Subject: Fire exit door for our regional range

Hello,

We supply builders of schools, halls and workshops. We need a single-leaf fire exit door, complete with frame, threshold, push bar and closer. Staff lean on the bar and walk out. Nobody has to come in through it. We expect to sell 3,000 a year and can pay 480 euros each, ready to ship.

The wall openings are 1,040 mm wide and 2,110 mm high, in brick or concrete at least 150 mm thick. Fitters use M8 sleeve anchors. Two people hang the leaf, so it may weigh 80 kg at most as they lift it. The step at the floor may be 15 mm at most, for trolleys. With the leaf at 90 degrees we need 700 mm clear between everything that sticks out on either side.

The door must hold back fire for 60 minutes (EN 1634-1) and smoke as well. It has to close and latch by itself. The outer face stands in the rain. Drawing the hinge pins from outside must not free the shut leaf.

The bar has to meet EN 1125:
- at most 80 N to open, and at most 220 N with 1,000 N pressing on the leaf beside the latch
- 200,000 openings
- bar between 900 and 1,100 mm above the floor, at least 60% of the leaf's width, and standing out no more than 100 mm

It must open wherever along its length it is pushed, by a child or by somebody who falls against it. Bags and sleeves must not catch on it. People will also hang on it: 1,000 N downward, anywhere along the bar, must not stop it working.

Please send us a design that we can price.

Regards,
Purchasing, building products

**Design reasoning**

## What a crowd does to the door

Three loads settle most of the design:

- **Crowd:** 1,000 N on the leaf beside the latch, while one hand still opens it with 220 N.
- **Hanging:** 1,000 N downward on the bar.
- **Weight:** a leaf of about 65 kg. With 1,000 N at the latch end of the bar as well, the top hinge is pulled with (640 × 474 + 1,000 × 829) / 1,560 = 726 N.

## Wall, frame and clear passage

The frame measures 1,020 × 2,100 mm, which leaves 10 mm at each side and above. It is 106 mm deep. Faces of 50 mm leave 920 mm between the jambs. At 90 degrees the leaf takes 43 mm of that, the latch cover 72 mm and the strike's roller 17 mm, so 788 mm stays clear.

Eight M8 anchors go in through 22 mm holes in the rebates, wide enough for a 13 mm socket, and steel plugs close them. The threshold is 12 mm high with sloped edges.

## Main choices

| Question | Chosen | Rejected, and why |
|---|---|---|
| Latch | Swinging bolt against a roller | Sliding bolt: it rubs on strike and guide. At friction 0.2, 2 × 0.2 × 1,000 = 400 N; drawn 10 mm by an 18 mm stroke, that is 222 N at the bar before any spring |
| Roller bearing | Needle bearings | Plain 5 mm pin: about 250 N at the bar at friction 0.2 |
| Bar motion | Parallel, on two linked cranks | Bar pivoted at one end: a push beside the pivot gives hardly any stroke |
| Bar form | Closed bar sunk in a rail | Open bar on arms: straps and sleeves get behind it |
| Skins | Galvanised steel, 1.2 mm | 2 mm steel adds 26 kg and breaks the 80 kg limit. Stainless, at roughly 3 euros a kilo for 40 kg, takes a quarter of the price |

## Letting go under 1,000 N

The bolt's face is an arc of 37 mm radius about its own pivot. The roller's centre lies 24 mm toward the jamb and 36 mm toward the leaf from that pivot. A crowd's push becomes 1,000 × 43.3 / 36 = 1,200 N, aimed at the pivot, so it has no lever to turn the bolt.

Opening then has to beat only friction and the springs. With a plain roller pin at friction 0.2, the face drags with 0.2 × 1,200 × 2.5 / 6 = 100 N. Through the 37 mm face radius, the 16 mm drive radius and the 18:24 cranks, that is 173 N at the bar. Pivot friction and springs bring it to about 250 N. Two needle bearings remove nearly all of the 173 N.

The same 1,200 N rests on the bolt's pivot. On a plain pivot, with every pivot dry at friction near 0.4, the bar would need 220 N, which leaves a crowd no margin. Two steel bushes lined with PTFE are therefore pressed into the bolt. Even at friction 0.2 they save 0.2 × 1,200 × 2.9 / 16 × 18 / 24 = 33 N, so a dry bar needs about 187 N.

The roller stands 1 mm proud of its lugs, so a slightly dropped leaf still latches. On closing, the roller meets the bolt's bevel and pushes it in. A window in the bolt lets it swing past the drive pin, so the bar stays still.

## One bar, pushed anywhere

The bar moves 18 mm. Two bell cranks with arms of 24 and 18 mm turn alike because one rod joins them. The rod moves 12.6 mm and turns the bolt 36 degrees. The bolt's tip goes from 28 to 9 mm beyond its pivot; the roller's near side is at 18 mm, so it is free.

Pins in straight slots guide the bar. Four HDPE glides run on the rail's walls and keep the bar at least 0.7 mm off the rail's lips.

Hanging on mid-bar puts 500 N on each lower glide, 33.5 mm above the rail's floor. Spread over 166 mm of 1.5 mm wall, that is 500 × 33.5 / 62 = 270 MPa. Rail and bar are therefore S355.

## Fire, smoke and weight

Rock wool 45 mm thick is pressed between the skins, with five stiffeners. Skins weigh 40 kg, wool 8 kg, stiffeners 7 kg, channels and plates 4 kg. Panic device and hinge flaps add about 5 kg.

That mass exceeds the 60 kg of a size 3 closer under EN 1154, so size 4 is bought. The covers are zinc and may melt in a fire. Hinges, bolt, housing and strike are steel and hold the leaf without them.

The leaf has 3 mm gaps at jambs and head. Thin silicone lips are pressed from 5.2 to 4 mm at the stops, and from 4.8 to 4 mm at the threshold. They are soft, so that the closer can still latch the door. Hinge studs reach 7 mm into the leaf's edge and hold it with the pins drawn.

## Making 3,000 a year

Large sheet parts are laser cut and folded: at this volume, press tools two metres long would weigh on the price. Most small parts needed in pairs or more justify dies, and so does the latch housing.

| Pieces | Material | Process | What it asks of the shape |
|---|---|---|---|
| Jambs, head | Galvanised DX51D, 1.5 mm | Laser, fold, weld, powder coat | Mitres step round the bends |
| Skins, end channels, top cap | Galvanised DX51D, 1.2 mm | Laser, fold, weld, powder coat | Open channels for the spot welder |
| Stiffeners | Galvanised DX51D, 1.2 mm | Roll form | One constant section |
| Stirrups, floor anchors | Galvanised DX51D, 2 mm | Blank; progressive die | Simple outlines |
| Screw plates | S235, 5 and 6 mm | Blank or laser, tap | One screw diameter of thread |
| Threshold, rating plate | Stainless 304 | Laser; threshold folded | Flanges long enough for the die |
| Rail, bar | S355, 1.5 mm | Laser, fold, powder coat | Room for the punch between flanges |
| Chassis; end bracket, rod | S355; S235 | Laser, drill, zinc plate; chassis and bracket bent | Pin seats reamed |
| Latch housing; cranks, crank brackets | S235; DC01 | Progressive die, zinc plate | Drawn collars for M3 threads |
| Spring seat | DC01, 1.5 mm | Laser, bend, weld into rail | Short single bend |
| Bolt | 42CrMo4, 36 HRC | Investment cast, ream, harden | Hollow, with even walls |
| Strike | Stainless 304 | Investment cast, ream, stake | Lugs cast on |
| Roller | 11SMnPb30, case hardened | Turn, grind | Plain bore |
| Headed pins | C10C | Cold head, roll groove | Small heads |
| Head cover, end cap | Zinc | Die cast, powder coat | 2.5 mm walls, 2 degrees of draft |
| Springs | Stainless 301 | Coil | Round wire |
| Seals; bumpers; glides | Silicone; CR rubber; HDPE | Extrude; die cut; mould | Constant section; flat; draft |

Closer with arms, hinges, needle bearings, pivot bushes, roller pin, wool, plugs, screws, clips and dowels are bought.

## Order of assembly

1. Weld the frame with its plates and anchors, and coat it.
2. Weld stiffeners and plates to the skins, lay in the wool, close the leaf, add channels and top cap, coat it, then fit the bottom seal and the hinge flaps.
3. Press the bushes into the bolt, build the panic device on the bench as one unit, grease and try it, then screw it to the leaf and fit the covers.
4. Press bearings into the roller and the pin through the strike, and stake both lugs.
5. On site, anchor the frame, lay the threshold, stick the seals to the stops, hang the leaf, fit strike and closer, and set the closer's valves.

## Check against the brief

| Target | Verdict |
|---|---|
| 1,040 × 2,110 mm opening, 150 mm wall, M8 anchors | Met: 1,020 × 2,100 × 106 mm, eight anchors |
| 700 mm clear at 90 degrees | Met: 788 mm |
| Step 15 mm at most | Met: 12 mm |
| Leaf 80 kg at most | Met: about 65 kg |
| Bar height, length, projection | Met: 1,032 mm (900 to 1,100), 82% (at least 60%), 72 mm (at most 100) |
| Leaf held with hinge pins drawn | Met: studs 7 mm deep, and still 4 mm if the leaf shifts by its 3 mm gap |
| 80 N to open | To be tested; estimate 39 to 51 N |
| 220 N under load | To be tested; estimate 72 to 140 N, and 187 N with every pivot dry |
| Opens wherever pushed | Bolt: to be tested at the bar's ends, and with a fall; linked cranks keep the bar parallel. Leaf: missed near the hinges. The bar ends 53 mm from their axis, where the closer's 26 N m takes 26 / 0.053 = 490 N. The buyer has to say how near the hinges a child's push must swing the leaf; a weaker closer wouldn't suit its mass |
| 1,000 N hanging on the bar | Missed: rail and bar yield when the load is at the bar's end; to be tested once they are stronger |
| 200,000 openings | To be tested |
| Fire 60 minutes, smoke | To be tested in a furnace and a smoke chamber |
| Closes and latches itself | To be tested; leaf of 65 kg and 946 mm is within the closer's 80 kg and 1,100 mm |
| Rain, snagging | To be tested on a sample |
| 480 euros | Not costed; galvanised skins, folded sheet, and bought closer and hinges serve it |

Trade-offs, which I accept unless they are called open:

- There is no deadlock. Anyone who reaches the bolt from inside can push it back.
- The strike is held in its slots by the friction of two screws. At 9 N m and friction 0.15 they grip with 2 × 9 / (0.2 × 0.006) × 0.15 = 2,250 N against a crowd's 1,000 N, but the paint they clamp can creep. This stays open: the jamb must be masked there, or the aged grip tested, before release.
- A wall or door stop on site has to end the swing.
- The covers' screws need a hex key.

## A bar that bends at its ends

With the whole 1,000 N at one end of the bar, one glide carries up to 1,000 × 667 / 500 = 1,333 N and the wall 1,333 × 33.5 / 62 = 720 MPa, twice the yield of S355; the bar's flank, bent 31 mm from its face, sees 1,333 × 31 / 62 = 667 MPa. I expect a lasting set in rail, bar and one crank, so rail, bar and cranks must be made stronger before release.

Sheet of 2.5 mm would bring the wall down to 1,333 × 33.5 / 173 = 258 MPa and the flank to 239 MPa. But the crank pins reach 15 mm from the bar's middle, and such flanks would leave them 14.5 mm, so the linkage has to be laid out afresh. What the twisting bar puts on the crank has to be worked out too.

The model that follows doesn't have these stronger parts. Their lack holds up its release, since people may be pressed against this bar with a fire behind them.

design.py (build123d, millimetres) builds the pieces and their assembly, and ends with product, the parts list, where each made piece names the folder of its shop programs. Part 1 of 2:

FILE: design.py
"""Single-leaf steel fire exit door with a rim panic bar. The leaf's push face is y = 0; it opens toward +y."""
from math import acos, asin, atan, atan2, cos, degrees, dist, radians, sin, tan

from build123d import *


M3, M5, M6 = 3.4, 5.5, 6.6  # clearance holes
PLAY = 0.3  # beside whatever swings between cheeks, and between a cover and its tabs

# Frame
FRAME_W, FRAME_H, FACE, FRAME_T, FRAME_R = 1020, 2100, 50, 1.5, 2.5
FRONT, STOP_Y, BACK = -60, -4, 46  # push face, stop and pull face
STOP, BACKBEND = 16, 12
JAMB_X, HEAD_Z = FRAME_W / 2 - FACE, FRAME_H - FACE
SILL_H, SILL_T, SILL_RAMP = 12, 2, 20
SILL_SCREWS, SILL_HOLE, SILL_SINK = [(x, 22) for x in (-360, 0, 360)], 5, 7.6  # for 4 mm screws DIN 7997 (head 7.5) in plugs
STIRRUP_Z, STIRRUP_T, ANCHOR_Y = (140, 745, 1350, 1955), 2, 21  # wall anchors
ANCHOR_HOLE, ACCESS_D = 11, 22  # for an M8 sleeve anchor, and for its washer and a 13 mm socket
FOOT_Y, FOOT_W = -32, 30  # floor anchors
SEAL_W, SEAL_H, WIPER_H, SEAL_IN = 8, 5.2, 4.8, 8.5  # the lips are laid down to 4
FIXING_PITCH = 70  # screws of strike and closer shoe
PLATE_T, FRAME_PLATE_T = 5, 6  # reinforcements, one screw diameter thick

# Leaf
GAP, LEAF_T, SKIN_T, EDGE_R = 3, 45, 1.2, 2.4  # behind the stops
EDGE_X, LEAF_Z = JAMB_X + STOP - GAP, SILL_H + 4
LEAF_H = HEAD_Z + STOP - GAP - LEAF_Z
CORE_T, CORE_X = LEAF_T - 2 * SKIN_T, EDGE_X - 2 * SKIN_T
BAYS, BAY, STIFFENER_L, STIFFENER_W, CHANNEL_H = 6, 155, 1880, 20, 18
LABEL_Z, LABEL_T, LABEL_PITCH, RIVET_HOLE = 1500, 0.5, 84, 3.4  # rating plate

# Ball-bearing butt hinges 114 x 102 with a security stud
HINGE_Z, HINGE_H, FLAP_W, FLAP_T, BACKSET = (280, 1060, 1840), 114, 51, 3, 6.4
HINGE_BORE, BARREL, KNUCKLE, THRUST = 8, 14, 21.6, 2
STUD_Y, STUD_D, STUD_L, STUD_HOLE = 22, 8, 8, 11
FLAP_GAP = GAP + FRAME_T + 2 * SKIN_T - 2 * FLAP_T
HINGE_X, HINGE_Y = -CORE_X - FLAP_T - FLAP_GAP / 2, BACKSET + FLAP_W
KNUCKLE_PITCH = (HINGE_H - KNUCKLE) / 2
FRAME_KNUCKLES = [-KNUCKLE_PITCH, 0, KNUCKLE_PITCH]
DOOR_KNUCKLES = [z + KNUCKLE + THRUST for z in FRAME_KNUCKLES[:2]]
HINGE_HOLES = [(17, -44), (30, -16), (30, 16), (17, 44)]  # y, z
HINGE_HEAD = 10.4  # the full cone of ISO 7046 M5

# Panic device. Its pieces have x along the leaf, y up and z out of the push face.
BAR_Z, STROKE = 1032, 18
BAR_X, BAR_W, BAR_TOP, BAR_DEPTH = (-421.5, 355), 34, 70, 38
RAIL_X, RAIL_W, RAIL_TOP, RAIL_LIP, RAIL_T, RAIL_R = (-436, 379), 47, 49, 5.3, 1.5, 2.25
CHASSIS_T, TAB_W, TAB_H, TONGUE_W = 3, 10, 18, 38
FLOOR = CHASSIS_T + RAIL_T
END_SCREWS, RAIL_SCREWS = [[(x, -12), (x, 12)] for x in (-428, 370)]
WING_SCREWS = [(x, s * y) for x, y in ((424, 25), (415.5, 62)) for s in (-1, 1)]

# Linkage
LINK_T, BORE, BUMPER_T, COLLAR_H = 2, 6, 3, 1.3
PIN_D = BORE - 0.2
DOWEL, DOWEL_SEAT = 5, 4.97  # ISO 2338 m6, pressed into a reamed hole
CRANK_X, CRANK_Z, CRANK_W, BAR_ARM, ROD_ARM = (-345, 290), 32, 20, 24, 18
CRANK_ANGLE = degrees(atan(STROKE / 2 / BAR_ARM))
BRACKET_W, BRACKET_SCREWS = CRANK_W + 2 * (PLAY + LINK_T), (-3, 25)
LEFT_SCREWS, RIGHT_SCREWS = [[Pos(x + dx, 0) * Rot(180, 0, 0) for dx in BRACKET_SCREWS] for x in CRANK_X]
BAR_PIN_Z = CRANK_Z + STROKE / 2
ROD_T, ROD_Z = 4, CRANK_Z - ROD_ARM * cos(radians(CRANK_ANGLE))
ROD_TRAVEL, ROD_DIP = 2 * ROD_ARM * sin(radians(CRANK_ANGLE)), ROD_Z + ROD_ARM - CRANK_Z
ROD_PINS = [(x + ROD_TRAVEL / 2, ROD_Z) for x in CRANK_X]
GLIDE_X, GLIDE_Z, GLIDE_L, GLIDE_T, PEG_PITCH, PEG_HOLE = (-255, 245), 38, 100, 4.5, 40, 4
SEAT_X, SEAT_T, TAIL_H = -410, 1.5, 7
SPRING_L, SPRING_D, WIRE = 48, 11.5, 1.2

# Latch
PIVOT_X, PIVOT_Z, BOLT_R, BOLT_W, CHEEK, HUB_R = 425, 56, 37, 27, 5, 7.5
TIP_ANGLE, NOSE_ANGLE, HEEL_ANGLE = 50, 22, -22  # from the leaf's normal
BEVEL_ANGLE = TIP_ANGLE - degrees(asin(HUB_R / BOLT_R))
DRIVE_ANGLE, DRIVE_R = -5, 16  # the rod's drive pin
DRIVE = (PIVOT_X + DRIVE_R * sin(radians(DRIVE_ANGLE)), PIVOT_Z - DRIVE_R * cos(radians(DRIVE_ANGLE)))
COIL_R, COIL_TURNS, COIL_PITCH, LEG_L, ABUTMENT = 4.2, 8, 1.4, 24, 21
LEG_ANGLE = degrees(asin((COIL_R + WIRE / 2 + PIN_D / 2) / ABUTMENT)) - 90
COIL_ANGLE = 360 * COIL_TURNS + 180 + LEG_ANGLE - BEVEL_ANGLE
STRIKE_L, STRIKE_W, STRIKE_T, STRIKE_Z, LUG_W, LUG_R = 93, 24, 4, 20, 6.5, 5
ROLLER_D, ROLLER_L, ROLLER_OUT, ROLLER_PIN_L = 12, 32, 11, 45
LUG_END = (ROLLER_L + 1) / 2 + LUG_W
STAKED_D, STAKE_MARK = 3.8, (7, 6, 0.4)  # the staked mouth of a lug, and the ring punch's mark round it
LUG_APEX = ROLLER_OUT + 8  # the lug's rounded nose is then concentric with the roller
NEEDLE_D, NEEDLE_L, ROLLER_BORE = 9, 9, 8.97  # two needle bearings HK0509 are pressed in, so that the latch opens under a crowd's push
BUSH_D, BUSH_L, BUSH_SEAT = 8, 4, 7.97  # two lined bushes are pressed into the bolt, so that its pivot runs freely without grease

# Covers
COVER_H, WALL, DRAFT, COVER_SCREW_Z = 72, 2.5, 2, 12  # depth, wall and side screws
HEAD_X, HEAD_W, WING_X, WING_L, COVER_SCREW_Y = (347, 438), 61, (395, 436), 160, 38
CAP_X, CAP_W, CAP_SHOULDER, CAP_SCREW_X, CAP_SINK = (-454, -421), 56.5, 53, -442, 6.72
LEAN, TAB_IN = tan(radians(DRAFT)), WALL + PLAY
HEAD_SCREWS = [Pos(x + s * LEAN * COVER_SCREW_Z, y, COVER_SCREW_Z) * Rot(0, -s * (90 - DRAFT), 0)
               for x, s in zip(WING_X, (1, -1)) for y in (-COVER_SCREW_Y, COVER_SCREW_Y)]
CAP_SCREWS = [Pos(CAP_SCREW_X, s * (CAP_W / 2 - LEAN * COVER_SCREW_Z), COVER_SCREW_Z) * Rot(-s * (90 - DRAFT), 0, 0) for s in (1, -1)]

# Closer, size 4 of EN 1154 with holes at 162 x 19, on the pull face
CLOSER_X, CLOSER_Z, CLOSER_H, CLOSER_LUG = -215, 2020, 45, 9
CLOSER_HOLES = [(x, z) for x in (-81, 81) for z in (-9.5, 9.5)]
PINION, PINION_D, SQUARE = (-245, 77), 16, 10
SHOE, SHOE_Z, ARM_Z = (-110, 72), 2085, 2068
ARM_L, FOREARM_L = 330, 300  # together longer than shoe and pinion are apart at 180 degrees
MAIN_T, ARM_T, ARM_BORE, FOREARM_Z, ADJUSTER_L = 8, 4, 8, 15, 110
SPAN = dist(PINION, SHOE)
ARM_ANGLE = degrees(atan2(SHOE[1] - PINION[1], SHOE[0] - PINION[0]) + acos((ARM_L**2 + SPAN**2 - FOREARM_L**2) / (2 * ARM_L * SPAN)))
ELBOW = (PINION[0] + ARM_L * cos(radians(ARM_ANGLE)), PINION[1] + ARM_L * sin(radians(ARM_ANGLE)))
FOREARM_ANGLE = degrees(atan2(ELBOW[1] - SHOE[1], ELBOW[0] - SHOE[0]))

# Headed pins, nominally 6: shank, grip, head diameter and height, groove and thickness of the E-clip (DIN 6799)
CRANK_PIN = (PIN_D, BRACKET_W + PLAY, 9, 1.8, 5, 0.7)
LONG_PIN = (PIN_D, BAR_W + 2 * PLAY, 10, 1.8, 5, 0.7)

UP = (Align.CENTER, Align.CENTER, Align.MIN)
DOWN = (Align.CENTER, Align.CENTER, Align.MAX)


def folded(t, *corners, radius=None):
    """Section of folded sheet from the corners of one face. The metal lies on its left; inside radii are t unless given."""
    points = [Vector(c) for c in corners]
    normals = [(b - a).normalized().rotate(Axis.Z, 90) for a, b in zip(points, points[1:])]
    middle = [p + (m + n) * (t / 2 / (1 + m.dot(n))) for p, m, n in zip(points, normals[:1] + normals, normals + normals[-1:])]
    with BuildSketch() as section:
        with BuildLine():
            FilletPolyline(middle, radius=(radius or t) + t / 2)
        trace(line_width=t)
    return section.sketch


def channel(t, width, floor, rim, radius=None):
    """Section of a channel from the outside of its floor to its rim."""
    s = width / 2 if rim > floor else -width / 2
    return folded(t, (-s, rim), (-s, floor), (s, floor), (s, rim), radius=radius)


def rounded(*corners):
    """Outline through corners (x, y) or (x, y, radius)."""
    with BuildSketch() as outline:
        with BuildLine():
            FilletPolyline([c[:2] for c in corners], radius=[c[2] if len(c) > 2 else 0 for c in corners], close=True)
        make_face()
    return outline.sketch


def polar(angle, r, aside=0):
    """A point r from the bolt's pivot, at an angle from the leaf's normal, and aside toward the strike."""
    return tuple(Vector(aside, -r).rotate(Axis.Z, angle))[:2]


def plate(length, width, t, holes, d, middle=(0, 0)):
    with BuildPart() as piece:
        with BuildSketch():
            with Locations(middle):
                RectangleRounded(length, width, 3)
            with Locations(holes):
                Circle(d / 2, mode=Mode.SUBTRACT)
        extrude(amount=t)
    return piece.part


# Frame

def frame_member(start, end, mitres):
    """Single-rebate profile along z; x runs from the soffit into the wall."""
    zone = FRAME_R + FRAME_T  # the mitres step round the bends
    with BuildPart() as member:
        with BuildSketch(Plane.XY.offset(start)):
            add(folded(FRAME_T, (FACE, BACK - BACKBEND), (FACE, BACK), (STOP, BACK), (STOP, STOP_Y), (0, STOP_Y),
                       (0, FRONT), (FACE, FRONT), (FACE, FRONT + BACKBEND), radius=FRAME_R))
        extrude(amount=end - start)
        for z, way in mitres:
            with BuildSketch(Plane.XZ):
                add(rounded(*[(x, z + way * h) for x, h in [(0, 0), (zone, 0), (zone, zone), (FACE - zone, FACE - zone),
                                                            (FACE, FACE - zone), (FACE, FACE), (0, FACE)]]))
            extrude(amount=-FRONT, both=True, mode=Mode.SUBTRACT)
            with Locations((STOP - FRAME_R, STOP_Y - FRAME_T, z + way * (STOP - FRAME_R + FACE / 2))):
                Box(zone + FRAME_R, 2 * BACK, FACE, align=(Align.MIN, Align.MIN, Align.CENTER), mode=Mode.SUBTRACT)
    return member.part


def jamb_member():
    with BuildPart() as jamb:
        add(frame_member(0, FRAME_H, [(HEAD_Z, 1)]))
        with BuildSketch(Plane.YZ.offset(STOP)):  # the wall anchors are driven through these holes, which are then plugged
            with Locations([(ANCHOR_Y, z) for z in STIRRUP_Z]):
                Circle(ACCESS_D / 2)
        with BuildSketch(Plane.YZ):  # the floor anchor's foot passes here, behind the threshold's end
            with Locations((FOOT_Y, 0)):
                RectangleRounded(FOOT_W + 2, 4 * STIRRUP_T + 2, 1)
        extrude(amount=FRAME_T, mode=Mode.SUBTRACT)
    return jamb.part


def make_latch_jamb():
    with BuildPart() as jamb:
        add(jamb_member())
        with BuildSketch(Plane.YZ):
            with Locations((-STRIKE_Z, BAR_Z)), GridLocations(0, FIXING_PITCH, 1, 2):
                Circle(M6 / 2)
        extrude(amount=FRAME_T, mode=Mode.SUBTRACT)
    return jamb.part


def make_hinge_jamb():
    with BuildPart() as jamb:
        add(jamb_member().mirror(Plane.YZ))
        with Locations([(0, BACKSET, z) for z in HINGE_Z]):  # mortises
            Box(2 * (STOP + FRAME_R + 2 * FRAME_T), FLAP_W, HINGE_H + 1, align=(Align.CENTER, Align.MIN, Align.CENTER), mode=Mode.SUBTRACT)
    return jamb.part


def make_head():
    with BuildPart() as head:
        add(frame_member(-FRAME_W / 2, FRAME_W / 2, [(JAMB_X, 1), (-JAMB_X, -1)]))
        with BuildSketch(Plane.XZ.offset(-BACK)):  # for the closer's shoe
            with Locations((SHOE_Z - HEAD_Z, -SHOE[0])), GridLocations(0, FIXING_PITCH, 1, 2):
                Circle(M6 / 2)
        extrude(amount=FRAME_T, mode=Mode.SUBTRACT)
    return head.part


def make_frame_plate():  # tapped M6, behind strike and shoe
    return plate(FIXING_PITCH + 30, 22, FRAME_PLATE_T, [(-FIXING_PITCH / 2, 0), (FIXING_PITCH / 2, 0)], 6)


def make_hinge_plate():  # tapped M5, with a hole for the security stud
    with BuildPart() as piece:
        add(plate(36, HINGE_H + 50, PLATE_T, HINGE_HOLES, 5, (24, 0)))
        with Locations((STUD_Y, 0)):
            Hole(STUD_HOLE / 2)
    return piece.part


def make_stirrup():
    return plate(BACK - FRONT - 8, 30, STIRRUP_T, [(ANCHOR_Y, 0)], ANCHOR_HOLE, ((FRONT + BACK) / 2, 0))


def make_floor_anchor():  # its foot points into the opening, where an M8 floor bolt is set before the threshold covers it
    with BuildPart() as anchor:
        with BuildSketch(Plane.XZ):
            add(folded(STIRRUP_T, (0, 40), (0, 0), (50, 0)))
        extrude(amount=FOOT_W / 2, both=True)
        with Locations((36, 0)):
            Hole(4.5)
    return anchor.part


def make_threshold():  # notched into the rebates, and bedded in mortar, which carries the tread and the screws' pull
    soffit, rebate, stop = JAMB_X - 0.5, JAMB_X + STOP - 0.5, STOP_Y + 0.5
    with BuildPart() as sill:
        with BuildSketch(Plane.YZ):
            add(folded(SILL_T, (BACK, SILL_T), (BACK - SILL_RAMP / 2, SILL_H), (FRONT + SILL_RAMP, SILL_H), (FRONT, SILL_T)))
        extrude(amount=rebate, both=True)
        with BuildSketch():
            add(rounded((soffit, FRONT), (rebate, FRONT), (rebate, stop + FRAME_R), (rebate - FRAME_R, stop), (soffit, stop, 2)))
            mirror(about=Plane.YZ)
        extrude(amount=SILL_H, mode=Mode.SUBTRACT)
        with Locations([(x, y, SILL_H) for x, y in SILL_SCREWS]):
            CounterSinkHole(SILL_HOLE / 2, SILL_SINK / 2, counter_sink_angle=90)
    return sill.part


def seal(length):
    """Self-adhesive smoke seal. Its thin lip leans toward +x and yields to 2 N a metre, so that the closer can latch the leaf."""
    heel = -SEAL_W / 2
    with BuildPart() as strip:
        with BuildSketch():
            add(rounded((heel, 0), (-heel, 0), (-heel, 1), (heel + 0.9, 1, 0.4), (1, SEAL_H - 0.4), (0.6, SEAL_H), (heel, 1)))
        extrude(amount=length)
    return strip.part


def make_jamb_seal():
    return seal(HEAD_Z + SEAL_IN - SEAL_W / 2 - SILL_H)


def make_head_seal():
    return seal(2 * (JAMB_X + SEAL_IN) + SEAL_W)


def make_bottom_seal():  # stuck inside the lower end channel; its thin lip wipes the threshold
    with BuildPart() as strip:
        with BuildSketch():
            add(rounded((0, -14), (2, -14), (2, -4), (0.6, -2), (0.6, WIPER_H), (0, WIPER_H)))
        extrude(amount=2 * (CORE_X - SKIN_T))
    return strip.part


# Leaf; its skins and channels stand on z = 0

def skin(section, holes):
    """A pan with mortises and rivet holes in its hinge edge, and screw holes in its face."""
    with BuildPart() as pan:
        extrude(section, LEAF_H, dir=(0, 0, 1))
        with Locations([(-EDGE_X, BACKSET, z - LEAF_Z) for z in HINGE_Z]):
            Box(8 * SKIN_T, FLAP_W, HINGE_H + 1, align=(Align.CENTER, Align.MIN, Align.CENTER), mode=Mode.SUBTRACT)
        with BuildSketch(Plane.YZ.offset(-EDGE_X)):
            with Locations((LEAF_T / 2, LABEL_Z - LEAF_Z)), GridLocations(0, LABEL_PITCH, 1, 2):
                Circle(RIVET_HOLE / 2)
        extrude(amount=2 * SKIN_T, mode=Mode.SUBTRACT)
        with BuildSketch(Plane.XZ):
            with Locations([(x, z - LEAF_Z) for x, z in holes]):
                Circle(M5 / 2)
        extrude(amount=-LEAF_T, mode=Mode.SUBTRACT)
    return pan.part


def make_push_skin():
    return skin(channel(SKIN_T, 2 * EDGE_X, 0, CORE_T, EDGE_R), [(x, BAR_Z + y) for x, y in END_SCREWS + RAIL_SCREWS + WING_SCREWS])


def make_pull_skin():  # its edges lap inside the push skin's
    return skin(channel(SKIN_T, 2 * (EDGE_X - SKIN_T), LEAF_T, SKIN_T + EDGE_R), [(CLOSER_X + x, CLOSER_Z + z) for x, z in CLOSER_HOLES])


def leaf_channel(width, height):
    with BuildPart() as piece:
        with BuildSketch(Plane.YZ):
            add(channel(SKIN_T, width, 0, height))
        extrude(amount=CORE_X - SKIN_T, both=True)
    return piece.part


def make_end_channel():  # its open side faces out of the leaf, so that the spot welder's tongs reach both flanges
    return leaf_channel(CORE_T, CHANNEL_H)


def make_top_cap():  # closes the upper channel flush against water and dirt
    return leaf_channel(CORE_T - 2 * SKIN_T - 0.2, 12)


def make_stiffener():
    with BuildPart() as piece:
        with BuildSketch():
            add(channel(SKIN_T, CORE_T, 0, STIFFENER_W), rotation=-90)
        extrude(amount=STIFFENER_L / 2, both=True)
    return piece.part


def make_latch_plate():  # tapped M5, behind the chassis
    return plate(136, 150, PLATE_T, RAIL_SCREWS + WING_SCREWS, 5, (400, 0))


def make_end_plate():  # tapped M5
    return plate(56, 100, PLATE_T, END_SCREWS, 5, (-436, 0))


def make_closer_plate():  # tapped M5
    return plate(190, CLOSER_H, PLATE_T, CLOSER_HOLES, 5)


def make_rating_plate():
    return plate(LABEL_PITCH + 16, 25, LABEL_T, [(-LABEL_PITCH / 2, 0), (LABEL_PITCH / 2, 0)], RIVET_HOLE)


# Panic device

def make_rail():
    w, lip = RAIL_W / 2, RAIL_W / 2 - RAIL_LIP
    with BuildPart() as rail:
        with BuildSketch(Plane.YZ.offset(RAIL_X[0])):
            add(folded(RAIL_T, (-lip, RAIL_TOP), (-w, RAIL_TOP), (-w, CHASSIS_T), (w, CHASSIS_T), (w, RAIL_TOP), (lip, RAIL_TOP), radius=RAIL_R))
        extrude(amount=RAIL_X[1] - RAIL_X[0])
        with Locations(END_SCREWS + RAIL_SCREWS):
            Hole(M5 / 2)
        with Locations(LEFT_SCREWS + RIGHT_SCREWS):
            Hole(M3 / 2)
    return rail.part


def make_push_bar():
    with BuildPart() as bar:
        with BuildSketch(Plane.YZ.offset(BAR_X[0])):
            add(channel(RAIL_T, BAR_W, BAR_TOP, BAR_TOP - BAR_DEPTH, RAIL_R))
        extrude(amount=BAR_X[1] - BAR_X[0])
        with Locations([Pos(x + BAR_ARM, 0, BAR_PIN_Z) * Rot(90, 0, 0) for x in CRANK_X]):
            Hole(BORE / 2)
        with Locations([Pos(x, 0, GLIDE_Z) * Rot(90, 0, 0) for x in GLIDE_X]), GridLocations(PEG_PITCH, 0, 2, 1):
            Hole(PEG_HOLE / 2)
    return bar.part


def make_glide():
    """Pegged into the bar's flank, and kept there by the rail's wall, on which it runs. It holds the bar clear of the rail's lips."""
    with BuildPart() as glide:
        with BuildSketch():
            RectangleRounded(GLIDE_L, 8, 2)
        extrude(amount=GLIDE_T, taper=DRAFT)
        fillet(glide.edges().group_by(Axis.Z)[-1], 1)
        with GridLocations(PEG_PITCH, 0, 2, 1):
            Cylinder(PEG_HOLE / 2 - 0.1, 2.5, align=DOWN)
    return glide.part


def clevis(t, width, floor, rim, side):
    """A channel along x whose two cheeks have the outline side."""
    with BuildPart() as piece:
        with BuildSketch(Plane.YZ):
            add(channel(t, width, floor, rim))
        extrude(amount=COVER_H, both=True)
        with BuildSketch(Plane.XZ):
            add(side)
        extrude(amount=width, both=True, mode=Mode.INTERSECT)
    return piece.part

def make_crank_bracket():
    """Carries a crank's pivot and guides the bar's pin; the bumper lands on its top."""
    top = BAR_TOP - RAIL_T - BUMPER_T - STROKE
    with BuildSketch() as side:
        add(rounded((-11, FLOOR), (BAR_ARM + 9, FLOOR), (BAR_ARM + 9, top, 3), (BAR_ARM - 12, top, 3), (-11, CRANK_Z + 6, 5)))
        with Locations((0, CRANK_Z)):
            Circle(BORE / 2, mode=Mode.SUBTRACT)
        with Locations((BAR_ARM, CRANK_Z - 0.6)):
            SlotCenterToCenter(STROKE + 1, BORE, rotation=90, mode=Mode.SUBTRACT)
    with BuildPart() as bracket:
        add(clevis(LINK_T, BRACKET_W, FLOOR, top, side.sketch))
        with Locations([(x, 0, FLOOR + LINK_T) for x in BRACKET_SCREWS]):  # drawn collars, tapped M3
            Cylinder((3 + LINK_T) / 2, COLLAR_H, align=UP)
            Hole(1.5)
    return bracket.part

def make_bell_crank():
    back, reach, heel = 11, BAR_ARM + 9, -ROD_ARM - 6
    with BuildSketch() as side:
        add(rounded((-7, back), (-7, heel, 6), (5, heel, 6), (10, -7, 5), (reach, -7, 5), (reach, back)))
        Circle(BORE / 2, mode=Mode.SUBTRACT)
        with Locations((0, -ROD_ARM)):
            Circle(DOWEL / 2 + 0.1, mode=Mode.SUBTRACT)
        with Locations((BAR_ARM + 1, 0)):
            SlotCenterToCenter(2.5, BORE, mode=Mode.SUBTRACT)
    return clevis(LINK_T, CRANK_W, back, heel, side.sketch)


def make_action_rod():
    """Joins the cranks. Its tail carries the return spring, and its eye the pin that draws the bolt."""
    x, z = DRIVE
    tail, shoulder, low, high = SEAT_X - 6, SEAT_X + SPRING_L, ROD_Z - 4.5, ROD_Z + 4.5
    with BuildPart() as rod:
        with BuildSketch(Plane.XZ):
            add(rounded((tail, ROD_Z - TAIL_H / 2, 2), (shoulder, ROD_Z - TAIL_H / 2), (shoulder, low), (x - 32, low, 10),
                        (x + 6, z - 5.5, 5), (x + 6, z + 6, 5), (x - 5, z + 6, 5), (x - 42, high, 10), (shoulder, high),
                        (shoulder, ROD_Z + TAIL_H / 2), (tail, ROD_Z + TAIL_H / 2, 2)))
            with Locations((shoulder, ROD_Z)):
                Rectangle(5, SPRING_D, align=(Align.MIN, Align.CENTER))
            with Locations([(at, ROD_Z + 1) for at, _ in ROD_PINS]):
                Circle(6)
            with Locations(ROD_PINS):
                Circle(DOWEL_SEAT / 2, mode=Mode.SUBTRACT)
            with Locations(DRIVE):
                Circle(BORE / 2, mode=Mode.SUBTRACT)
        extrude(amount=ROD_T / 2, both=True)
    return rod.part


def make_spring_seat():
    with BuildPart() as seat:
        with BuildSketch(Plane.XZ):
            add(folded(SEAT_T, (-SEAT_T, ROD_Z + 10), (-SEAT_T, FLOOR), (16, FLOOR), radius=0.8))
        extrude(amount=12, both=True)
        with BuildSketch(Plane.YZ):
            with Locations((0, ROD_Z - 0.6)):
                RectangleRounded(ROD_T + 0.8, TAIL_H + 2.2, 0.8)
        extrude(amount=-SEAT_T, mode=Mode.SUBTRACT)
    return seat.part


def make_return_spring():
    return ring(SPRING_D, SPRING_D - 2 * WIRE, SPRING_L)


def make_bumper():
    with BuildPart() as pad:
        with BuildSketch():
            RectangleRounded(20, BAR_W - 8, 2)
        extrude(amount=-BUMPER_T)
    return pad.part


def headed_pin(d, grip, head_d, head_h, groove, clip):
    """The head stands on z = 0; the clip's groove begins at z = -grip."""
    with BuildPart() as pin:
        Cylinder(head_d / 2, head_h, align=UP)
        fillet(pin.edges().sort_by(Axis.Z)[-1], 0.5)
        Cylinder(d / 2, grip + clip + 1.7, align=DOWN)
        chamfer(pin.edges().sort_by(Axis.Z)[0], 0.4)
        with Locations((0, 0, -grip - clip - 0.05)):
            add(ring(d, groove, clip + 0.05), mode=Mode.SUBTRACT)
    return pin.part


def make_crank_pin():
    return headed_pin(*CRANK_PIN)


def make_long_pin():
    return headed_pin(*LONG_PIN)


def cover_tabs(left, right):
    """Section with two tabs that lean like the cover's walls, and stand PLAY off them."""
    return folded(CHASSIS_T, (left + LEAN * TAB_H, TAB_H), (left, 0), (right, 0), (right - LEAN * TAB_H, TAB_H))


def make_chassis():  # its tongue is screwed to rail and crank bracket, which makes the device one unit
    left, right = WING_X[0] + TAB_IN, WING_X[1] - TAB_IN
    with BuildPart() as chassis:
        with BuildSketch(Plane.XZ.offset(COVER_SCREW_Y), Plane.XZ.offset(-COVER_SCREW_Y)):
            add(cover_tabs(left, right))
        extrude(amount=TAB_W / 2, both=True)
        with BuildSketch():
            with Locations(((left + right) / 2, 0)):
                RectangleRounded(right - left - 4 * CHASSIS_T - 1, WING_L - 16, 4)
                RectangleRounded(right - left - 1, 2 * COVER_SCREW_Y - TAB_W - 2 * CHASSIS_T, 2)
            with Locations((left + CHASSIS_T, 0)):
                RectangleRounded(left - HEAD_X[0], RAIL_W, 3, align=(Align.MAX, Align.CENTER))
                RectangleRounded(left - CRANK_X[1] + 16, TONGUE_W, 3, align=(Align.MAX, Align.CENTER))
            with Locations(RAIL_SCREWS + WING_SCREWS):
                Circle(M5 / 2, mode=Mode.SUBTRACT)
        extrude(amount=CHASSIS_T)
        with Locations(HEAD_SCREWS):
            Hole(1.5, 2 * (WALL + CHASSIS_T))
        with Locations(RIGHT_SCREWS):
            CounterSinkHole(M3 / 2, CAP_SINK / 2, counter_sink_angle=90)
    return chassis.part


def make_end_bracket():  # its tongue is screwed to rail and crank bracket
    with BuildPart() as bracket:
        with BuildSketch(Plane.YZ.offset(CAP_SCREW_X)):
            add(cover_tabs(TAB_IN - CAP_W / 2, CAP_W / 2 - TAB_IN))
        extrude(amount=TAB_W / 2, both=True)
        with BuildSketch():
            with Locations((CAP_SCREW_X - TAB_W / 2 - 2, 0)):
                RectangleRounded(140, TONGUE_W, 2, align=(Align.MIN, Align.CENTER))
        extrude(amount=CHASSIS_T)
        with Locations(END_SCREWS):
            Hole(M5 / 2)
        with Locations(CAP_SCREWS):
            Hole(1.5, 2 * (WALL + CHASSIS_T))
        with Locations(LEFT_SCREWS):
            CounterSinkHole(M3 / 2, CAP_SINK / 2, counter_sink_angle=90)
    return bracket.part


def make_latch_housing():  # about the bolt's pivot
    floor, heel = CHASSIS_T - PIVOT_Z, RAIL_X[1] + 1 - PIVOT_X
    with BuildSketch() as side:
        add(rounded((heel, floor), (HUB_R, floor), (HUB_R, HUB_R, 7), (-ABUTMENT - HUB_R, HUB_R, 7), (heel, floor + 20, 10)))
        with Locations((0, 0), (-ABUTMENT, 0)):
            Circle(BORE / 2, mode=Mode.SUBTRACT)
        with Locations(Vector(polar(DRIVE_ANGLE, DRIVE_R)) - (ROD_TRAVEL / 2, ROD_DIP / 2)):  # guides the drive pin over the rod's whole travel
            SlotCenterToCenter(ROD_TRAVEL + 1, BORE + 1.5, mode=Mode.SUBTRACT)
    return clevis(CHASSIS_T, BAR_W, floor, HUB_R, side.sketch)


def bolt_pocket():
    """The hollow between the bolt's cheeks; it opens toward the hinges."""
    inner = COIL_R + WIRE / 2
    with BuildPart() as pocket:
        with BuildSketch(Plane.XZ):
            add(rounded(polar(BEVEL_ANGLE, 0, inner), (*polar(BEVEL_ANGLE, BOLT_R - 6, inner), 1.5), polar(NOSE_ANGLE, BOLT_R - 4),
                        polar(NOSE_ANGLE, BOLT_R + 4), (-60, -45), (-60, 45), polar(BEVEL_ANGLE, 0, BOLT_R)))
        extrude(amount=BOLT_W / 2 - CHEEK, both=True)
        fillet(pocket.faces().filter_by(Plane.XZ).edges(), 0.8)
    return pocket.part


def bolt_casting():
    """Pullman bolt: a face concentric with the pivot holds, a bevel closes. It is hollow between two cheeks."""
    back = HEEL_ANGLE + TIP_ANGLE - BEVEL_ANGLE
    with BuildPart() as bolt:
        with BuildSketch(Plane.XZ) as side:
            with BuildLine():
                face = RadiusArc(polar(TIP_ANGLE, BOLT_R), polar(HEEL_ANGLE, BOLT_R), BOLT_R)
                heel = Line(face @ 1, polar(back, 0, -HUB_R))
                hub = TangentArc(heel @ 1, polar(BEVEL_ANGLE, 0, HUB_R), tangent=heel % 1)
                Line(hub @ 1, face @ 0)
            make_face()
            fillet(side.vertices().sort_by(Axis.Y)[:2], 1.5)
            # The drive pin pulls on this window's rear edge, and moves freely in it when the strike cams the bolt in.
            add(rounded((*polar(DRIVE_ANGLE, DRIVE_R - 4.5, -PIN_D / 2), 1.5), (*polar(DRIVE_ANGLE, DRIVE_R + 12, -PIN_D / 2), 2),
                        (*polar(NOSE_ANGLE - 7, DRIVE_R + 10), 10), (*polar(BEVEL_ANGLE, DRIVE_R + 5, 2), 2), (*polar(BEVEL_ANGLE, DRIVE_R - 4, 2), 1.5)), mode=Mode.SUBTRACT)
        extrude(amount=BOLT_W / 2, both=True)
        add(bolt_pocket(), mode=Mode.SUBTRACT)
    return bolt.part


def make_latch_bolt():
    with BuildPart() as bolt:
        add(bolt_casting())
        with Locations(Rot(90, 0, 0)):
            Hole(BUSH_SEAT / 2)
    return bolt.part


def make_bolt_spring():
    """Torsion spring about z: one leg lies in the bolt's bevel, the other under the abutment pin."""
    height = COIL_PITCH * COIL_ANGLE / 360
    with BuildPart() as spring:
        with Locations((0, 0, -(height + WIRE) / 2)):
            add(ring(2 * COIL_R + WIRE, 2 * COIL_R - WIRE, height + WIRE))
        for angle, aside, z in (BEVEL_ANGLE, COIL_R, -height / 2), (LEG_ANGLE, -COIL_R, height / 2):
            with BuildSketch(Plane((*polar(angle, 0, aside), z), z_dir=polar(angle, 1))):
                Circle(WIRE / 2 - 0.02)
            extrude(amount=LEG_L)
    return spring.part


def strike_casting():
    """It lies on the jamb at x = 0. The roller stands proud of the lugs, so that the bolt of a dropped leaf passes over them."""
    with BuildPart() as strike:
        with BuildSketch(Plane.YZ):
            RectangleRounded(STRIKE_L, STRIKE_W, 6)
            with GridLocations(FIXING_PITCH, 0, 2, 1):
                SlotCenterToCenter(4, M6, rotation=90, mode=Mode.SUBTRACT)
        extrude(amount=-STRIKE_T)
        with BuildSketch(*[Plane.XZ.offset(s * (ROLLER_L + 1 + LUG_W) / 2) for s in (-1, 1)]):
            add(rounded((-STRIKE_T, -STRIKE_W / 2), (-STRIKE_T, STRIKE_W / 2), (-LUG_APEX, 0, LUG_R)))
        extrude(amount=LUG_W / 2, both=True)
    return strike.part


def strike_blank():
    with BuildPart() as strike:
        add(strike_casting())
        with Locations(Pos(-ROLLER_OUT, 0) * Rot(90, 0, 0)):
            Hole(DOWEL_SEAT / 2)
    return strike.part


def make_strike():
    """Both lugs are staked over the roller's pin, which so stays in when a fire opens its press fit."""
    with BuildPart() as strike:
        add(strike_blank())
        with Locations([Pos(-ROLLER_OUT, s * LUG_END) * Rot(90 * s, 0, 0) for s in (-1, 1)]):
            add(ring(DOWEL_SEAT, STAKED_D, LUG_END - ROLLER_PIN_L / 2))
            add(ring(*STAKE_MARK), mode=Mode.SUBTRACT)
    return strike.part


def make_roller():
    with BuildPart() as roller:
        Cylinder(ROLLER_D / 2, ROLLER_L)
        chamfer(roller.edges().filter_by(GeomType.CIRCLE), 0.5)
        Hole(ROLLER_BORE / 2)
    return roller.part


def hood(plane, width, lean, radius, *corners):
    """A solid on z = 0 with this outline on the plane; its flanks lean in and are rounded."""
    with BuildPart() as solid:
        with BuildSketch(plane):
            add(rounded(*corners))
        extrude(amount=width / 2, both=True)
        draft(solid.faces().filter_by(plane), Plane.XY, lean)
        flanks = solid.faces().sort_by(Axis(plane.origin, plane.z_dir))
        fillet([e for e in flanks[0].edges() + flanks[-1].edges() if e.center().Z > 1], radius)
    return solid.part


def head_cover_form(inset=0):
    """The head cover as a solid, or with its wall as inset, its hollow."""
    left, right, top, tip = HEAD_X[0] + inset, HEAD_X[1] - inset, COVER_H - inset, WING_L / 2 - inset
    root, eaves = 64 - inset, 36 - inset
    with BuildPart() as form:
        add(hood(Plane.XZ, HEAD_W - 2 * inset, 2 * DRAFT, 3.5 - inset,
                 (left, 0), (right, 0), (right - LEAN * top, top, 12 - inset), (left + top * tan(radians(10)), top, 4 - inset)))
        add(hood(Plane.YZ.offset(sum(WING_X) / 2), WING_X[1] - WING_X[0] - 2 * inset, DRAFT, 3.5 - inset,
                 (-tip, 0), (tip, 0), (tip - LEAN * eaves, eaves, 6 - inset), (20, root, 6), (-20, root, 6), (LEAN * eaves - tip, eaves, 6 - inset)))
        fillet(form.edges(Select.NEW), 1)
    return form.part


def head_cover_casting():
    with BuildPart() as cover:
        add(head_cover_form())
        add(head_cover_form(WALL), mode=Mode.SUBTRACT)
        for x, width, height in (HEAD_X[0], RAIL_W + 1, RAIL_TOP + 1.5), (HEAD_X[1], BOLT_W + 2, PIVOT_Z + 4):
            with BuildSketch(Plane.YZ.offset(x)):  # openings for rail and bolt; the bar runs along the closed wall
                Trapezoid(width + LEAN * height, height, 90 - DRAFT / 2, align=UP[1:])
            extrude(amount=18, both=True, mode=Mode.SUBTRACT)
    return cover.part


def make_head_cover():
    with BuildPart() as cover:
        add(head_cover_casting())
        with Locations(HEAD_SCREWS):
            Hole(M3 / 2, 2 * WALL)
    return cover.part


def end_cap_form(inset=0):
    """The end cap as a solid, or with its wall as inset, its hollow, which is open toward the rail."""
    left, right, low, top = CAP_X[0] + inset, CAP_X[1], CAP_SHOULDER - inset, COVER_H - inset
    with BuildPart() as form:
        add(hood(Plane.XZ, CAP_W - 2 * inset, DRAFT, 3.5 - inset, (left + 1, 0), (right + 2 * inset, 0),
                 (right + 2 * inset - LEAN * low, low, 4 - inset), (left + 1 + LEAN * low, low, 10 - inset)))
        add(hood(Plane.XZ, BAR_W + 8 - 2 * inset, DRAFT, 3.5 - inset, (left, 0), (right - inset, 0),
                 (right - inset - LEAN * top, top, 4 - inset), (left + LEAN * top, top, 14 - inset)))
        fillet(form.edges(Select.NEW), 0.5)
    return form.part


def end_cap_casting():
    with BuildPart() as cap:
        add(end_cap_form())
        add(end_cap_form(WALL), mode=Mode.SUBTRACT)
    return cap.part


def make_end_cap():
    with BuildPart() as cap:
        add(end_cap_casting())
        with Locations(CAP_SCREWS):
            CounterSinkHole(M3 / 2, CAP_SINK / 2, 2 * WALL, 90)
    return cap.part



def ring(outer, inner, height):
    with BuildPart() as piece:
        Cylinder(outer / 2, height, align=UP)
        Hole(inner / 2)
    return piece.part


def screw(d, length, head_d, head_h):
    """Pan or button head screw, or a blind rivet."""
    with BuildPart() as piece:
        Cylinder(head_d / 2, head_h, align=UP)
        fillet(piece.edges().sort_by(Axis.Z)[-1], 0.6 * head_h)
        Cylinder(d / 2, length, align=DOWN)
    return piece.part


def countersunk(d, length, head_d):
    with BuildPart() as piece:
        Cone(d / 2, head_d / 2, (head_d - d) / 2, align=DOWN)
        Cylinder(d / 2, length, align=DOWN)
    return piece.part


def hex_bolt(d, length, flats, head_h):
    with BuildPart() as piece:
        with BuildSketch():
            RegularPolygon(flats / 2, 6, major_radius=False)
        extrude(amount=head_h)
        Cylinder(d / 2, length, align=DOWN)
    return piece.part


def dowel(d, length):
    with BuildPart() as piece:
        Cylinder(d / 2, length, align=UP)
        chamfer(piece.edges().filter_by(GeomType.CIRCLE), d / 10)
    return piece.part


def make_hole_plug():
    """Steel cap with six barbed spring fingers."""
    r = ACCESS_D / 2
    with BuildPart() as plug:
        with BuildSketch(Plane.XZ):
            add(rounded((0, 0), (r - 0.5, 0), (r - 0.5, -6), (r - 0.1, -6), (r + 0.3, -FRAME_T), (r - 0.1, -FRAME_T), (r - 0.1, 0), (r + 2, 0), (r + 2, 0.5), (0, 0.5)))
        revolve(axis=Axis.Z)
        with PolarLocations(r, 6):
            Box(4, 7, 6, align=DOWN, mode=Mode.SUBTRACT)
    return plug.part


def flap(side, knuckles):
    """A hinge's flap on this side of its axis."""
    x, root = side * (FLAP_GAP + FLAP_T) / 2, BARREL / 2 + 1
    with BuildPart() as piece:
        with Locations((x, -FLAP_W)):
            Box(FLAP_T, FLAP_W - root, HINGE_H, align=(Align.CENTER, Align.MIN, Align.CENTER))
        with BuildSketch(*[Plane.XY.offset(z) for z in knuckles]):
            with Locations((x, -root / 2)):
                Rectangle(FLAP_T, root)
            Circle(BARREL / 2)
            Circle(HINGE_BORE / 2, mode=Mode.SUBTRACT)
        extrude(amount=KNUCKLE / 2, both=True)
        with Locations([Pos(side * FLAP_GAP / 2, y - HINGE_Y, z) * Rot(0, -90 * side, 0) for y, z in HINGE_HOLES]):
            CounterSinkHole(M5 / 2, HINGE_HEAD / 2, FLAP_T, 90)
    return piece.part


def make_door_flap():
    with BuildPart() as piece:
        add(flap(1, DOOR_KNUCKLES))
        with Locations(Pos(0, STUD_Y - HINGE_Y) * Rot(0, 90, 0)):
            Hole(STUD_HOLE / 2)
    return piece.part


def make_frame_flap():
    """With its two captive ball bearings, and the stud that holds the shut leaf even if the pins are drawn."""
    with BuildPart() as piece:
        add(flap(-1, FRAME_KNUCKLES))
        with Locations([(0, 0, z + KNUCKLE / 2) for z in FRAME_KNUCKLES[:2]]):
            add(ring(BARREL, HINGE_BORE, THRUST))
        with Locations(Pos(-FLAP_GAP / 2, STUD_Y - HINGE_Y) * Rot(0, 90, 0)):
            Cylinder(STUD_D / 2, STUD_L, align=UP)
    return piece.part


def make_hinge_pin():
    with BuildPart() as pin:
        add(screw(HINGE_BORE - 0.1, HINGE_H, BARREL, 3))
        Cylinder(HINGE_BORE / 2 + 0.02, HINGE_BORE, align=DOWN)  # the knurled neck that is driven into the top knuckle
    return pin.part


def make_wool_slab():
    """Rock wool, 45 thick, pressed between the skins and under a stiffener's flanges."""
    length = LEAF_H - 2 * CHANNEL_H
    with BuildPart() as slab:
        for x, t in (2 * SKIN_T, CORE_T - 2 * SKIN_T), (STIFFENER_W, CORE_T):
            with Locations((x, LEAF_T / 2, LEAF_Z + LEAF_H / 2)):
                Box(BAY - x, t, length, align=(Align.MIN, Align.CENTER, Align.CENTER))
        with Locations((0, 0, BAR_Z), (0, LEAF_T, LEAF_Z + LEAF_H)):
            Box(3 * BAY, 20, WING_L, mode=Mode.SUBTRACT)
    return slab.part


def make_closer_body():
    with BuildPart() as body:
        with BuildSketch():
            add(rounded((-90, 0), (90, 0), (90, CLOSER_LUG), (72, CLOSER_LUG), (72, 58, 8), (-72, 58, 8), (-72, CLOSER_LUG), (-90, CLOSER_LUG)))
            with Locations((PINION[0] - CLOSER_X, PINION[1] - LEAF_T)):
                Circle(PINION_D / 2 + 0.05, mode=Mode.SUBTRACT)
        extrude(amount=CLOSER_H / 2, both=True)
        with Locations([Pos(x, 0, z) * Rot(90, 0, 0) for x, z in CLOSER_HOLES]):
            Hole(M5 / 2)
        with Locations([Pos(72, y, 0) * Rot(0, 90, 0) for y in (26, 42)]):  # sweep and latch valves
            Cylinder(3.5, 2, align=UP)
    return body.part


def make_closer_pinion():
    """Its shoulder is z = 0."""
    body_top = CLOSER_Z + CLOSER_H / 2 - ARM_Z
    with BuildPart() as pinion:
        Cylinder(PINION_D / 2, CLOSER_H - body_top + 1, align=DOWN)
        with Locations((0, 0, body_top + 2.1), (0, 0, body_top - CLOSER_H - 2.1)):
            Cylinder(PINION_D / 2 + 3, 4)
        Box(SQUARE - 0.05, SQUARE - 0.05, MAIN_T - 0.5, align=UP)
        with Locations((0, 0, MAIN_T)):
            Hole(3, 14)
    return pinion.part


def make_main_arm():
    with BuildPart() as piece:
        with BuildSketch():
            add(rounded((-15, -15, 13), (ARM_L + 10, -10, 8), (ARM_L + 10, 10, 8), (-15, 15, 13)))
            Rectangle(SQUARE, SQUARE, mode=Mode.SUBTRACT)
            with Locations((ARM_L, 0)):
                Circle(ARM_BORE / 2, mode=Mode.SUBTRACT)
        extrude(amount=MAIN_T)
    return piece.part


def make_forearm():
    """An M8 rod screwed into a tube and locked by a nut: its length sets the closer's preload. Both ends turn on bushed rivets."""
    with BuildPart() as piece:
        for x, grip in (0, ARM_T), (FOREARM_L, MAIN_T):
            with Locations((x, 0, -2)):
                Cylinder(8, FOREARM_Z + 10, align=UP)
            with Locations((x, 0, -0.1)):
                add(ring(16, ARM_BORE - 0.1, grip + 0.2), mode=Mode.SUBTRACT)
        with Locations(Pos(ADJUSTER_L, 0, FOREARM_Z) * Rot(0, 90, 0)):
            add(hex_bolt(8, ADJUSTER_L, 13, 6.8))
            Cylinder(6, FOREARM_L - ADJUSTER_L, align=UP)
    return piece.part

def make_shoe():
    """Its back lies on the frame's head at y = 0, and its lug on z = 0."""
    height, reach = SHOE_Z - ARM_Z, SHOE[1] - BACK
    with BuildPart() as shoe:
        with BuildSketch(Plane.YZ):
            add(folded(ARM_T, (0, height), (0, 0), (reach + 11, 0)))
        extrude(amount=14, both=True)
        fillet(shoe.edges().filter_by(Axis.Z).group_by(Axis.Y)[-1], 8)
        with Locations((0, reach)):
            Hole(ARM_BORE / 2)
        with BuildSketch(Plane.XZ):
            with Locations((0, height)):
                RectangleRounded(FIXING_PITCH + 20, 2 * (height - 2 * ARM_T), 4)
                with GridLocations(FIXING_PITCH, 0, 2, 1):
                    Circle(M6 / 2, mode=Mode.SUBTRACT)
        extrude(amount=-ARM_T)
    return shoe.part


if __name__ == "__main__":
    device = Pos(0, 0, BAR_Z) * Rot(90, 0, 0)
    across = Rot(-90, 0, 0)  # in the device: an upright axis
    latch = device * Pos(PIVOT_X, 0, PIVOT_Z)
    strike = device * Pos(JAMB_X, 0, STRIKE_Z)
    roller = strike * Pos(-ROLLER_OUT, 0) * across
    cranks = [device * Pos(x, 0, CRANK_Z) for x in CRANK_X]
    rod_pins = [device * Pos(x, 0, z) * across for x, z in ROD_PINS]
    bar_pins = [device * Pos(x + BAR_ARM, 0, BAR_PIN_Z) * across for x in CRANK_X]

    crank_pins = [at * across * Pos(0, 0, BRACKET_W / 2) for at in cranks]
    long_pins = [at * Pos(0, 0, BAR_W / 2) for at in bar_pins + [latch * across, latch * Pos(-ABUTMENT, 0) * across]]
    drive_pin = device * Pos(DRIVE[0], BAR_W / 2, DRIVE[1]) * across
    hinges = [Pos(HINGE_X, HINGE_Y, z) for z in HINGE_Z]
    pinion = Pos(*PINION, ARM_Z) * Rot(0, 0, ARM_ANGLE)
    closer = Pos(CLOSER_X, LEAF_T, CLOSER_Z)
    seal_x, seal_z = JAMB_X + SEAL_IN, HEAD_Z + SEAL_IN
    fixings = (-FIXING_PITCH / 2, FIXING_PITCH / 2)
    middle = LEAF_Z + LEAF_H / 2

    hinge_plate, frame_plate, stirrup, floor_anchor = make_hinge_plate(), make_frame_plate(), make_stirrup(), make_floor_anchor()
    frame_flap, door_flap, hinge_pin, jamb_seal = make_frame_flap(), make_door_flap(), make_hinge_pin(), make_jamb_seal()
    end_channel, stiffener, bracket, crank = make_end_channel(), make_stiffener(), make_crank_bracket(), make_bell_crank()
    crank_pin, long_pin, bumper, wool, plug = make_crank_pin(), make_long_pin(), make_bumper(), make_wool_slab(), make_hole_plug()
    small_clip, glide, needles = ring(11, *LONG_PIN[4:]), make_glide(), ring(NEEDLE_D, DOWEL + 0.03, NEEDLE_L)
    pivot_bush = ring(BUSH_D, BORE, BUSH_L)
    hinge_screw, cap_screw, rivet, rod_pin = countersunk(5, 8, HINGE_HEAD), countersunk(3, 6, CAP_SINK), screw(3.2, 8, 6.4, 1), dowel(DOWEL, CRANK_W)
    mount_screw, closer_screw, frame_screw = screw(5, 12, 9.5, 3.7), screw(5, 16, 9.5, 3.7), screw(6, 12, 12, 4.6)
    cover_screw, bracket_screw = screw(3, 6, 5.7, 1.65), countersunk(3, 8, CAP_SINK)

    assembly = Compound(children=[
        Pos(-JAMB_X, 0) * make_hinge_jamb(),  # Hinge jamb
        Pos(JAMB_X, 0) * make_latch_jamb(),  # Latch jamb
        Pos(0, 0, HEAD_Z) * Rot(0, -90, 0) * make_head(),  # Head
        *[Plane.YZ.location * Pos(0, z, x) * hinge_plate for x in (-JAMB_X - STOP - FRAME_T - PLATE_T, -CORE_X) for z in HINGE_Z],  # Hinge plate
        Pos(JAMB_X + FRAME_T, -STRIKE_Z, BAR_Z) * Rot(0, 90, 0) * frame_plate,  # Frame plate
        Pos(SHOE[0], BACK - FRAME_T, SHOE_Z) * Rot(90, 0, 0) * frame_plate,  # Frame plate
        *[Plane.YZ.location * Pos(0, z, x) * stirrup for x in (FRAME_T - FRAME_W / 2, FRAME_W / 2 - FRAME_T - STIRRUP_T) for z in STIRRUP_Z],  # Stirrup
        *[Pos(s * (JAMB_X + STOP), ANCHOR_Y, z) * Rot(0, -90 * s, 0) * plug for s in (-1, 1) for z in STIRRUP_Z],  # Hole plug
        *[Pos(s * (JAMB_X + FRAME_T + STIRRUP_T), FOOT_Y) * Rot(0, 0, 90 + 90 * s) * floor_anchor for s in (-1, 1)],  # Floor anchor
        Pos() * make_threshold(),  # Threshold
        Pos(-seal_x, STOP_Y, seal_z - SEAL_W / 2) * Rot(0, 180, 0) * jamb_seal,  # Jamb seal
        Pos(seal_x, STOP_Y, SILL_H) * jamb_seal,  # Jamb seal
        Pos(seal_x + SEAL_W / 2, STOP_Y, seal_z) * Rot(0, -90, 0) * make_head_seal(),  # Head seal
        Plane((CORE_X - SKIN_T, 2 * SKIN_T, LEAF_Z), x_dir=(0, 1, 0), z_dir=(-1, 0, 0)).location * make_bottom_seal(),  # Bottom seal
        *[at * frame_flap for at in hinges],  # Frame flap
        *[at * door_flap for at in hinges],  # Door flap
        *[at * Pos(0, 0, HINGE_H / 2) * hinge_pin for at in hinges],  # Hinge pin
        *[Pos(HINGE_X + s * FLAP_GAP / 2, y, z + dz) * Rot(0, -90 * s, 0) * hinge_screw for s in (-1, 1) for z in HINGE_Z for y, dz in HINGE_HOLES],  # Hinge screw
        Pos(0, 0, LEAF_Z) * make_push_skin(),  # Push skin
        Pos(0, 0, LEAF_Z) * make_pull_skin(),  # Pull skin
        *[Pos(0, LEAF_T / 2, middle) * Rot(a, 0, 0) * Pos(0, 0, LEAF_H / 2 - CHANNEL_H) * end_channel for a in (180, 0)],  # End channel
        Pos(0, LEAF_T / 2, LEAF_Z + LEAF_H) * Rot(180, 0, 0) * make_top_cap(),  # Top cap
        *[Pos((i - BAYS / 2) * BAY, LEAF_T / 2, middle) * stiffener for i in range(1, BAYS)],  # Stiffener
        *[Pos((i - BAYS / 2) * BAY, 0) * wool for i in range(BAYS)],  # Wool slab
        device * Pos(0, 0, -SKIN_T - PLATE_T) * make_latch_plate(),  # Latch plate
        device * Pos(0, 0, -SKIN_T - PLATE_T) * make_end_plate(),  # End plate
        closer * Pos(0, -SKIN_T) * Rot(90, 0, 0) * make_closer_plate(),  # Closer plate
        Pos(-EDGE_X, LEAF_T / 2, LABEL_Z) * Rot(0, -90, 0) * make_rating_plate(),  # Rating plate
        *[Pos(-EDGE_X - LABEL_T, LEAF_T / 2, LABEL_Z + s * LABEL_PITCH / 2) * Rot(0, -90, 0) * rivet for s in (-1, 1)],  # Rivet
        device * make_chassis(),  # Chassis
        latch * make_latch_housing(),  # Latch housing
        latch * make_latch_bolt(),  # Latch bolt
        *[latch * across * Pos(0, 0, z) * pivot_bush for z in (-BOLT_W / 2, BOLT_W / 2 - BUSH_L)],  # Pivot bush
        latch * Rot(90, 0, 0) * make_bolt_spring(),  # Bolt spring
        drive_pin * long_pin,  # Drive pin
        device * make_end_bracket(),  # End bracket
        device * make_rail(),  # Rail
        device * Pos(SEAT_X, 0) * make_spring_seat(),  # Spring seat
        device * Pos(SEAT_X, 0, ROD_Z) * Rot(0, 90, 0) * make_return_spring(),  # Return spring
        *[device * Pos(x, 0) * bracket for x in CRANK_X],  # Crank bracket
        *[device * at * bracket_screw for at in LEFT_SCREWS + RIGHT_SCREWS],  # Bracket screw
        *[at * Rot(0, -CRANK_ANGLE, 0) * crank for at in cranks],  # Bell crank
        device * make_action_rod(),  # Action rod
        *[at * Pos(0, 0, -CRANK_W / 2) * rod_pin for at in rod_pins],  # Rod pin
        device * make_push_bar(),  # Push bar
        *[device * Pos(x + BAR_ARM, 0, BAR_TOP - RAIL_T) * bumper for x in CRANK_X],  # Bumper
        *[device * Pos(x, s * BAR_W / 2, GLIDE_Z) * Rot(-90 * s, 0, 0) * glide for s in (-1, 1) for x in GLIDE_X],  # Glide
        *[at * crank_pin for at in crank_pins],  # Crank pin
        *[at * long_pin for at in long_pins],  # Long pin
        *[at * Pos(0, 0, -pin[1] - pin[5]) * small_clip for places, pin in ((crank_pins, CRANK_PIN), (long_pins + [drive_pin], LONG_PIN)) for at in places],  # Small clip
        *[device * Pos(x, y, FLOOR) * mount_screw for x, y in END_SCREWS + RAIL_SCREWS],  # Mounting screw
        *[device * Pos(x, y, CHASSIS_T) * mount_screw for x, y in WING_SCREWS],  # Mounting screw
        device * make_head_cover(),  # Head cover
        *[device * at * cover_screw for at in HEAD_SCREWS],  # Cover screw
        device * make_end_cap(),  # End cap
        *[device * at * cap_screw for at in CAP_SCREWS],  # Cap screw
        strike * make_strike(),  # Strike
        roller * make_roller(),  # Roller
        *[roller * Pos(0, 0, z) * needles for z in (-ROLLER_L / 2, ROLLER_L / 2 - NEEDLE_L)],  # Needle bearing
        roller * Pos(0, 0, -ROLLER_PIN_L / 2) * dowel(DOWEL, ROLLER_PIN_L),  # Roller pin
        *[strike * Pos(-STRIKE_T, y) * Rot(0, -90, 0) * frame_screw for y in fixings],  # Frame screw
        closer * make_closer_body(),  # Closer body
        pinion * make_closer_pinion(),  # Closer pinion
        *[closer * Pos(x, CLOSER_LUG, z) * Rot(-90, 0, 0) * closer_screw for x, z in CLOSER_HOLES],  # Closer screw
        pinion * make_main_arm(),  # Main arm
        pinion * Pos(0, 0, MAIN_T) * ring(18, 6.4, 1.6),  # Arm washer
        pinion * Pos(0, 0, MAIN_T + 1.6) * hex_bolt(6, 12, 10, 4),  # Arm screw
        Pos(*SHOE, ARM_Z) * Rot(0, 0, FOREARM_ANGLE) * make_forearm(),  # Forearm
        Pos(SHOE[0], BACK, ARM_Z) * make_shoe(),  # Shoe
        *[Pos(SHOE[0] + x, BACK + ARM_T, SHOE_Z) * Rot(-90, 0, 0) * frame_screw for x in fixings],  # Frame screw
    ])

    def made(material, finish, *names):
        return {n: {"folder": n.lower().replace(" ", "_"), "material": material, "finish": finish} for n in names}

    def copies(name, *numbers):
        return [f"{name}-{n}" for n in numbers]

    def one(*names):
        return [f"{n}-1" for n in names]

    def joined(how, base, others):
        return [[other, base, how] for other in others]

    def put(names, way, travel):
        return {"put": names, "from": way, "travel": travel}

    def at(place):
        return list(place.position)

    X, Y, Z, LEFT, NEAR, BELOW = [1, 0, 0], [0, 1, 0], [0, 0, 1], [-1, 0, 0], [0, -1, 0], [0, 0, -1]
    GALVANISED, BEIGE, GREY, SILVER = "galvanised steel DX51D", "#cdb28c paint", "#b9bdc8 paint", "#d4d4d8 paint"
    CLOSER, ARMS = "overhead door closer EN 1154 size 4", "the closer's own arm set, with shoe and adjustable forearm"
    HINGE = "ball-bearing butt hinge 114 x 102 x 3 with security stud, EN 1935 grade 13"
    coil_end = COIL_PITCH * COIL_ANGLE / 720
    bolt_leg, fixed_leg = polar(BEVEL_ANGLE, LEG_L, COIL_R), polar(LEG_ANGLE, LEG_L, -COIL_R)

    product = {
        "name": "Steel fire exit door with rim panic bar",
        "yearly": 3000,

        "pieces": {
            **made(GALVANISED, BEIGE, "Hinge jamb", "Latch jamb", "Head", "Stirrup", "Floor anchor"),
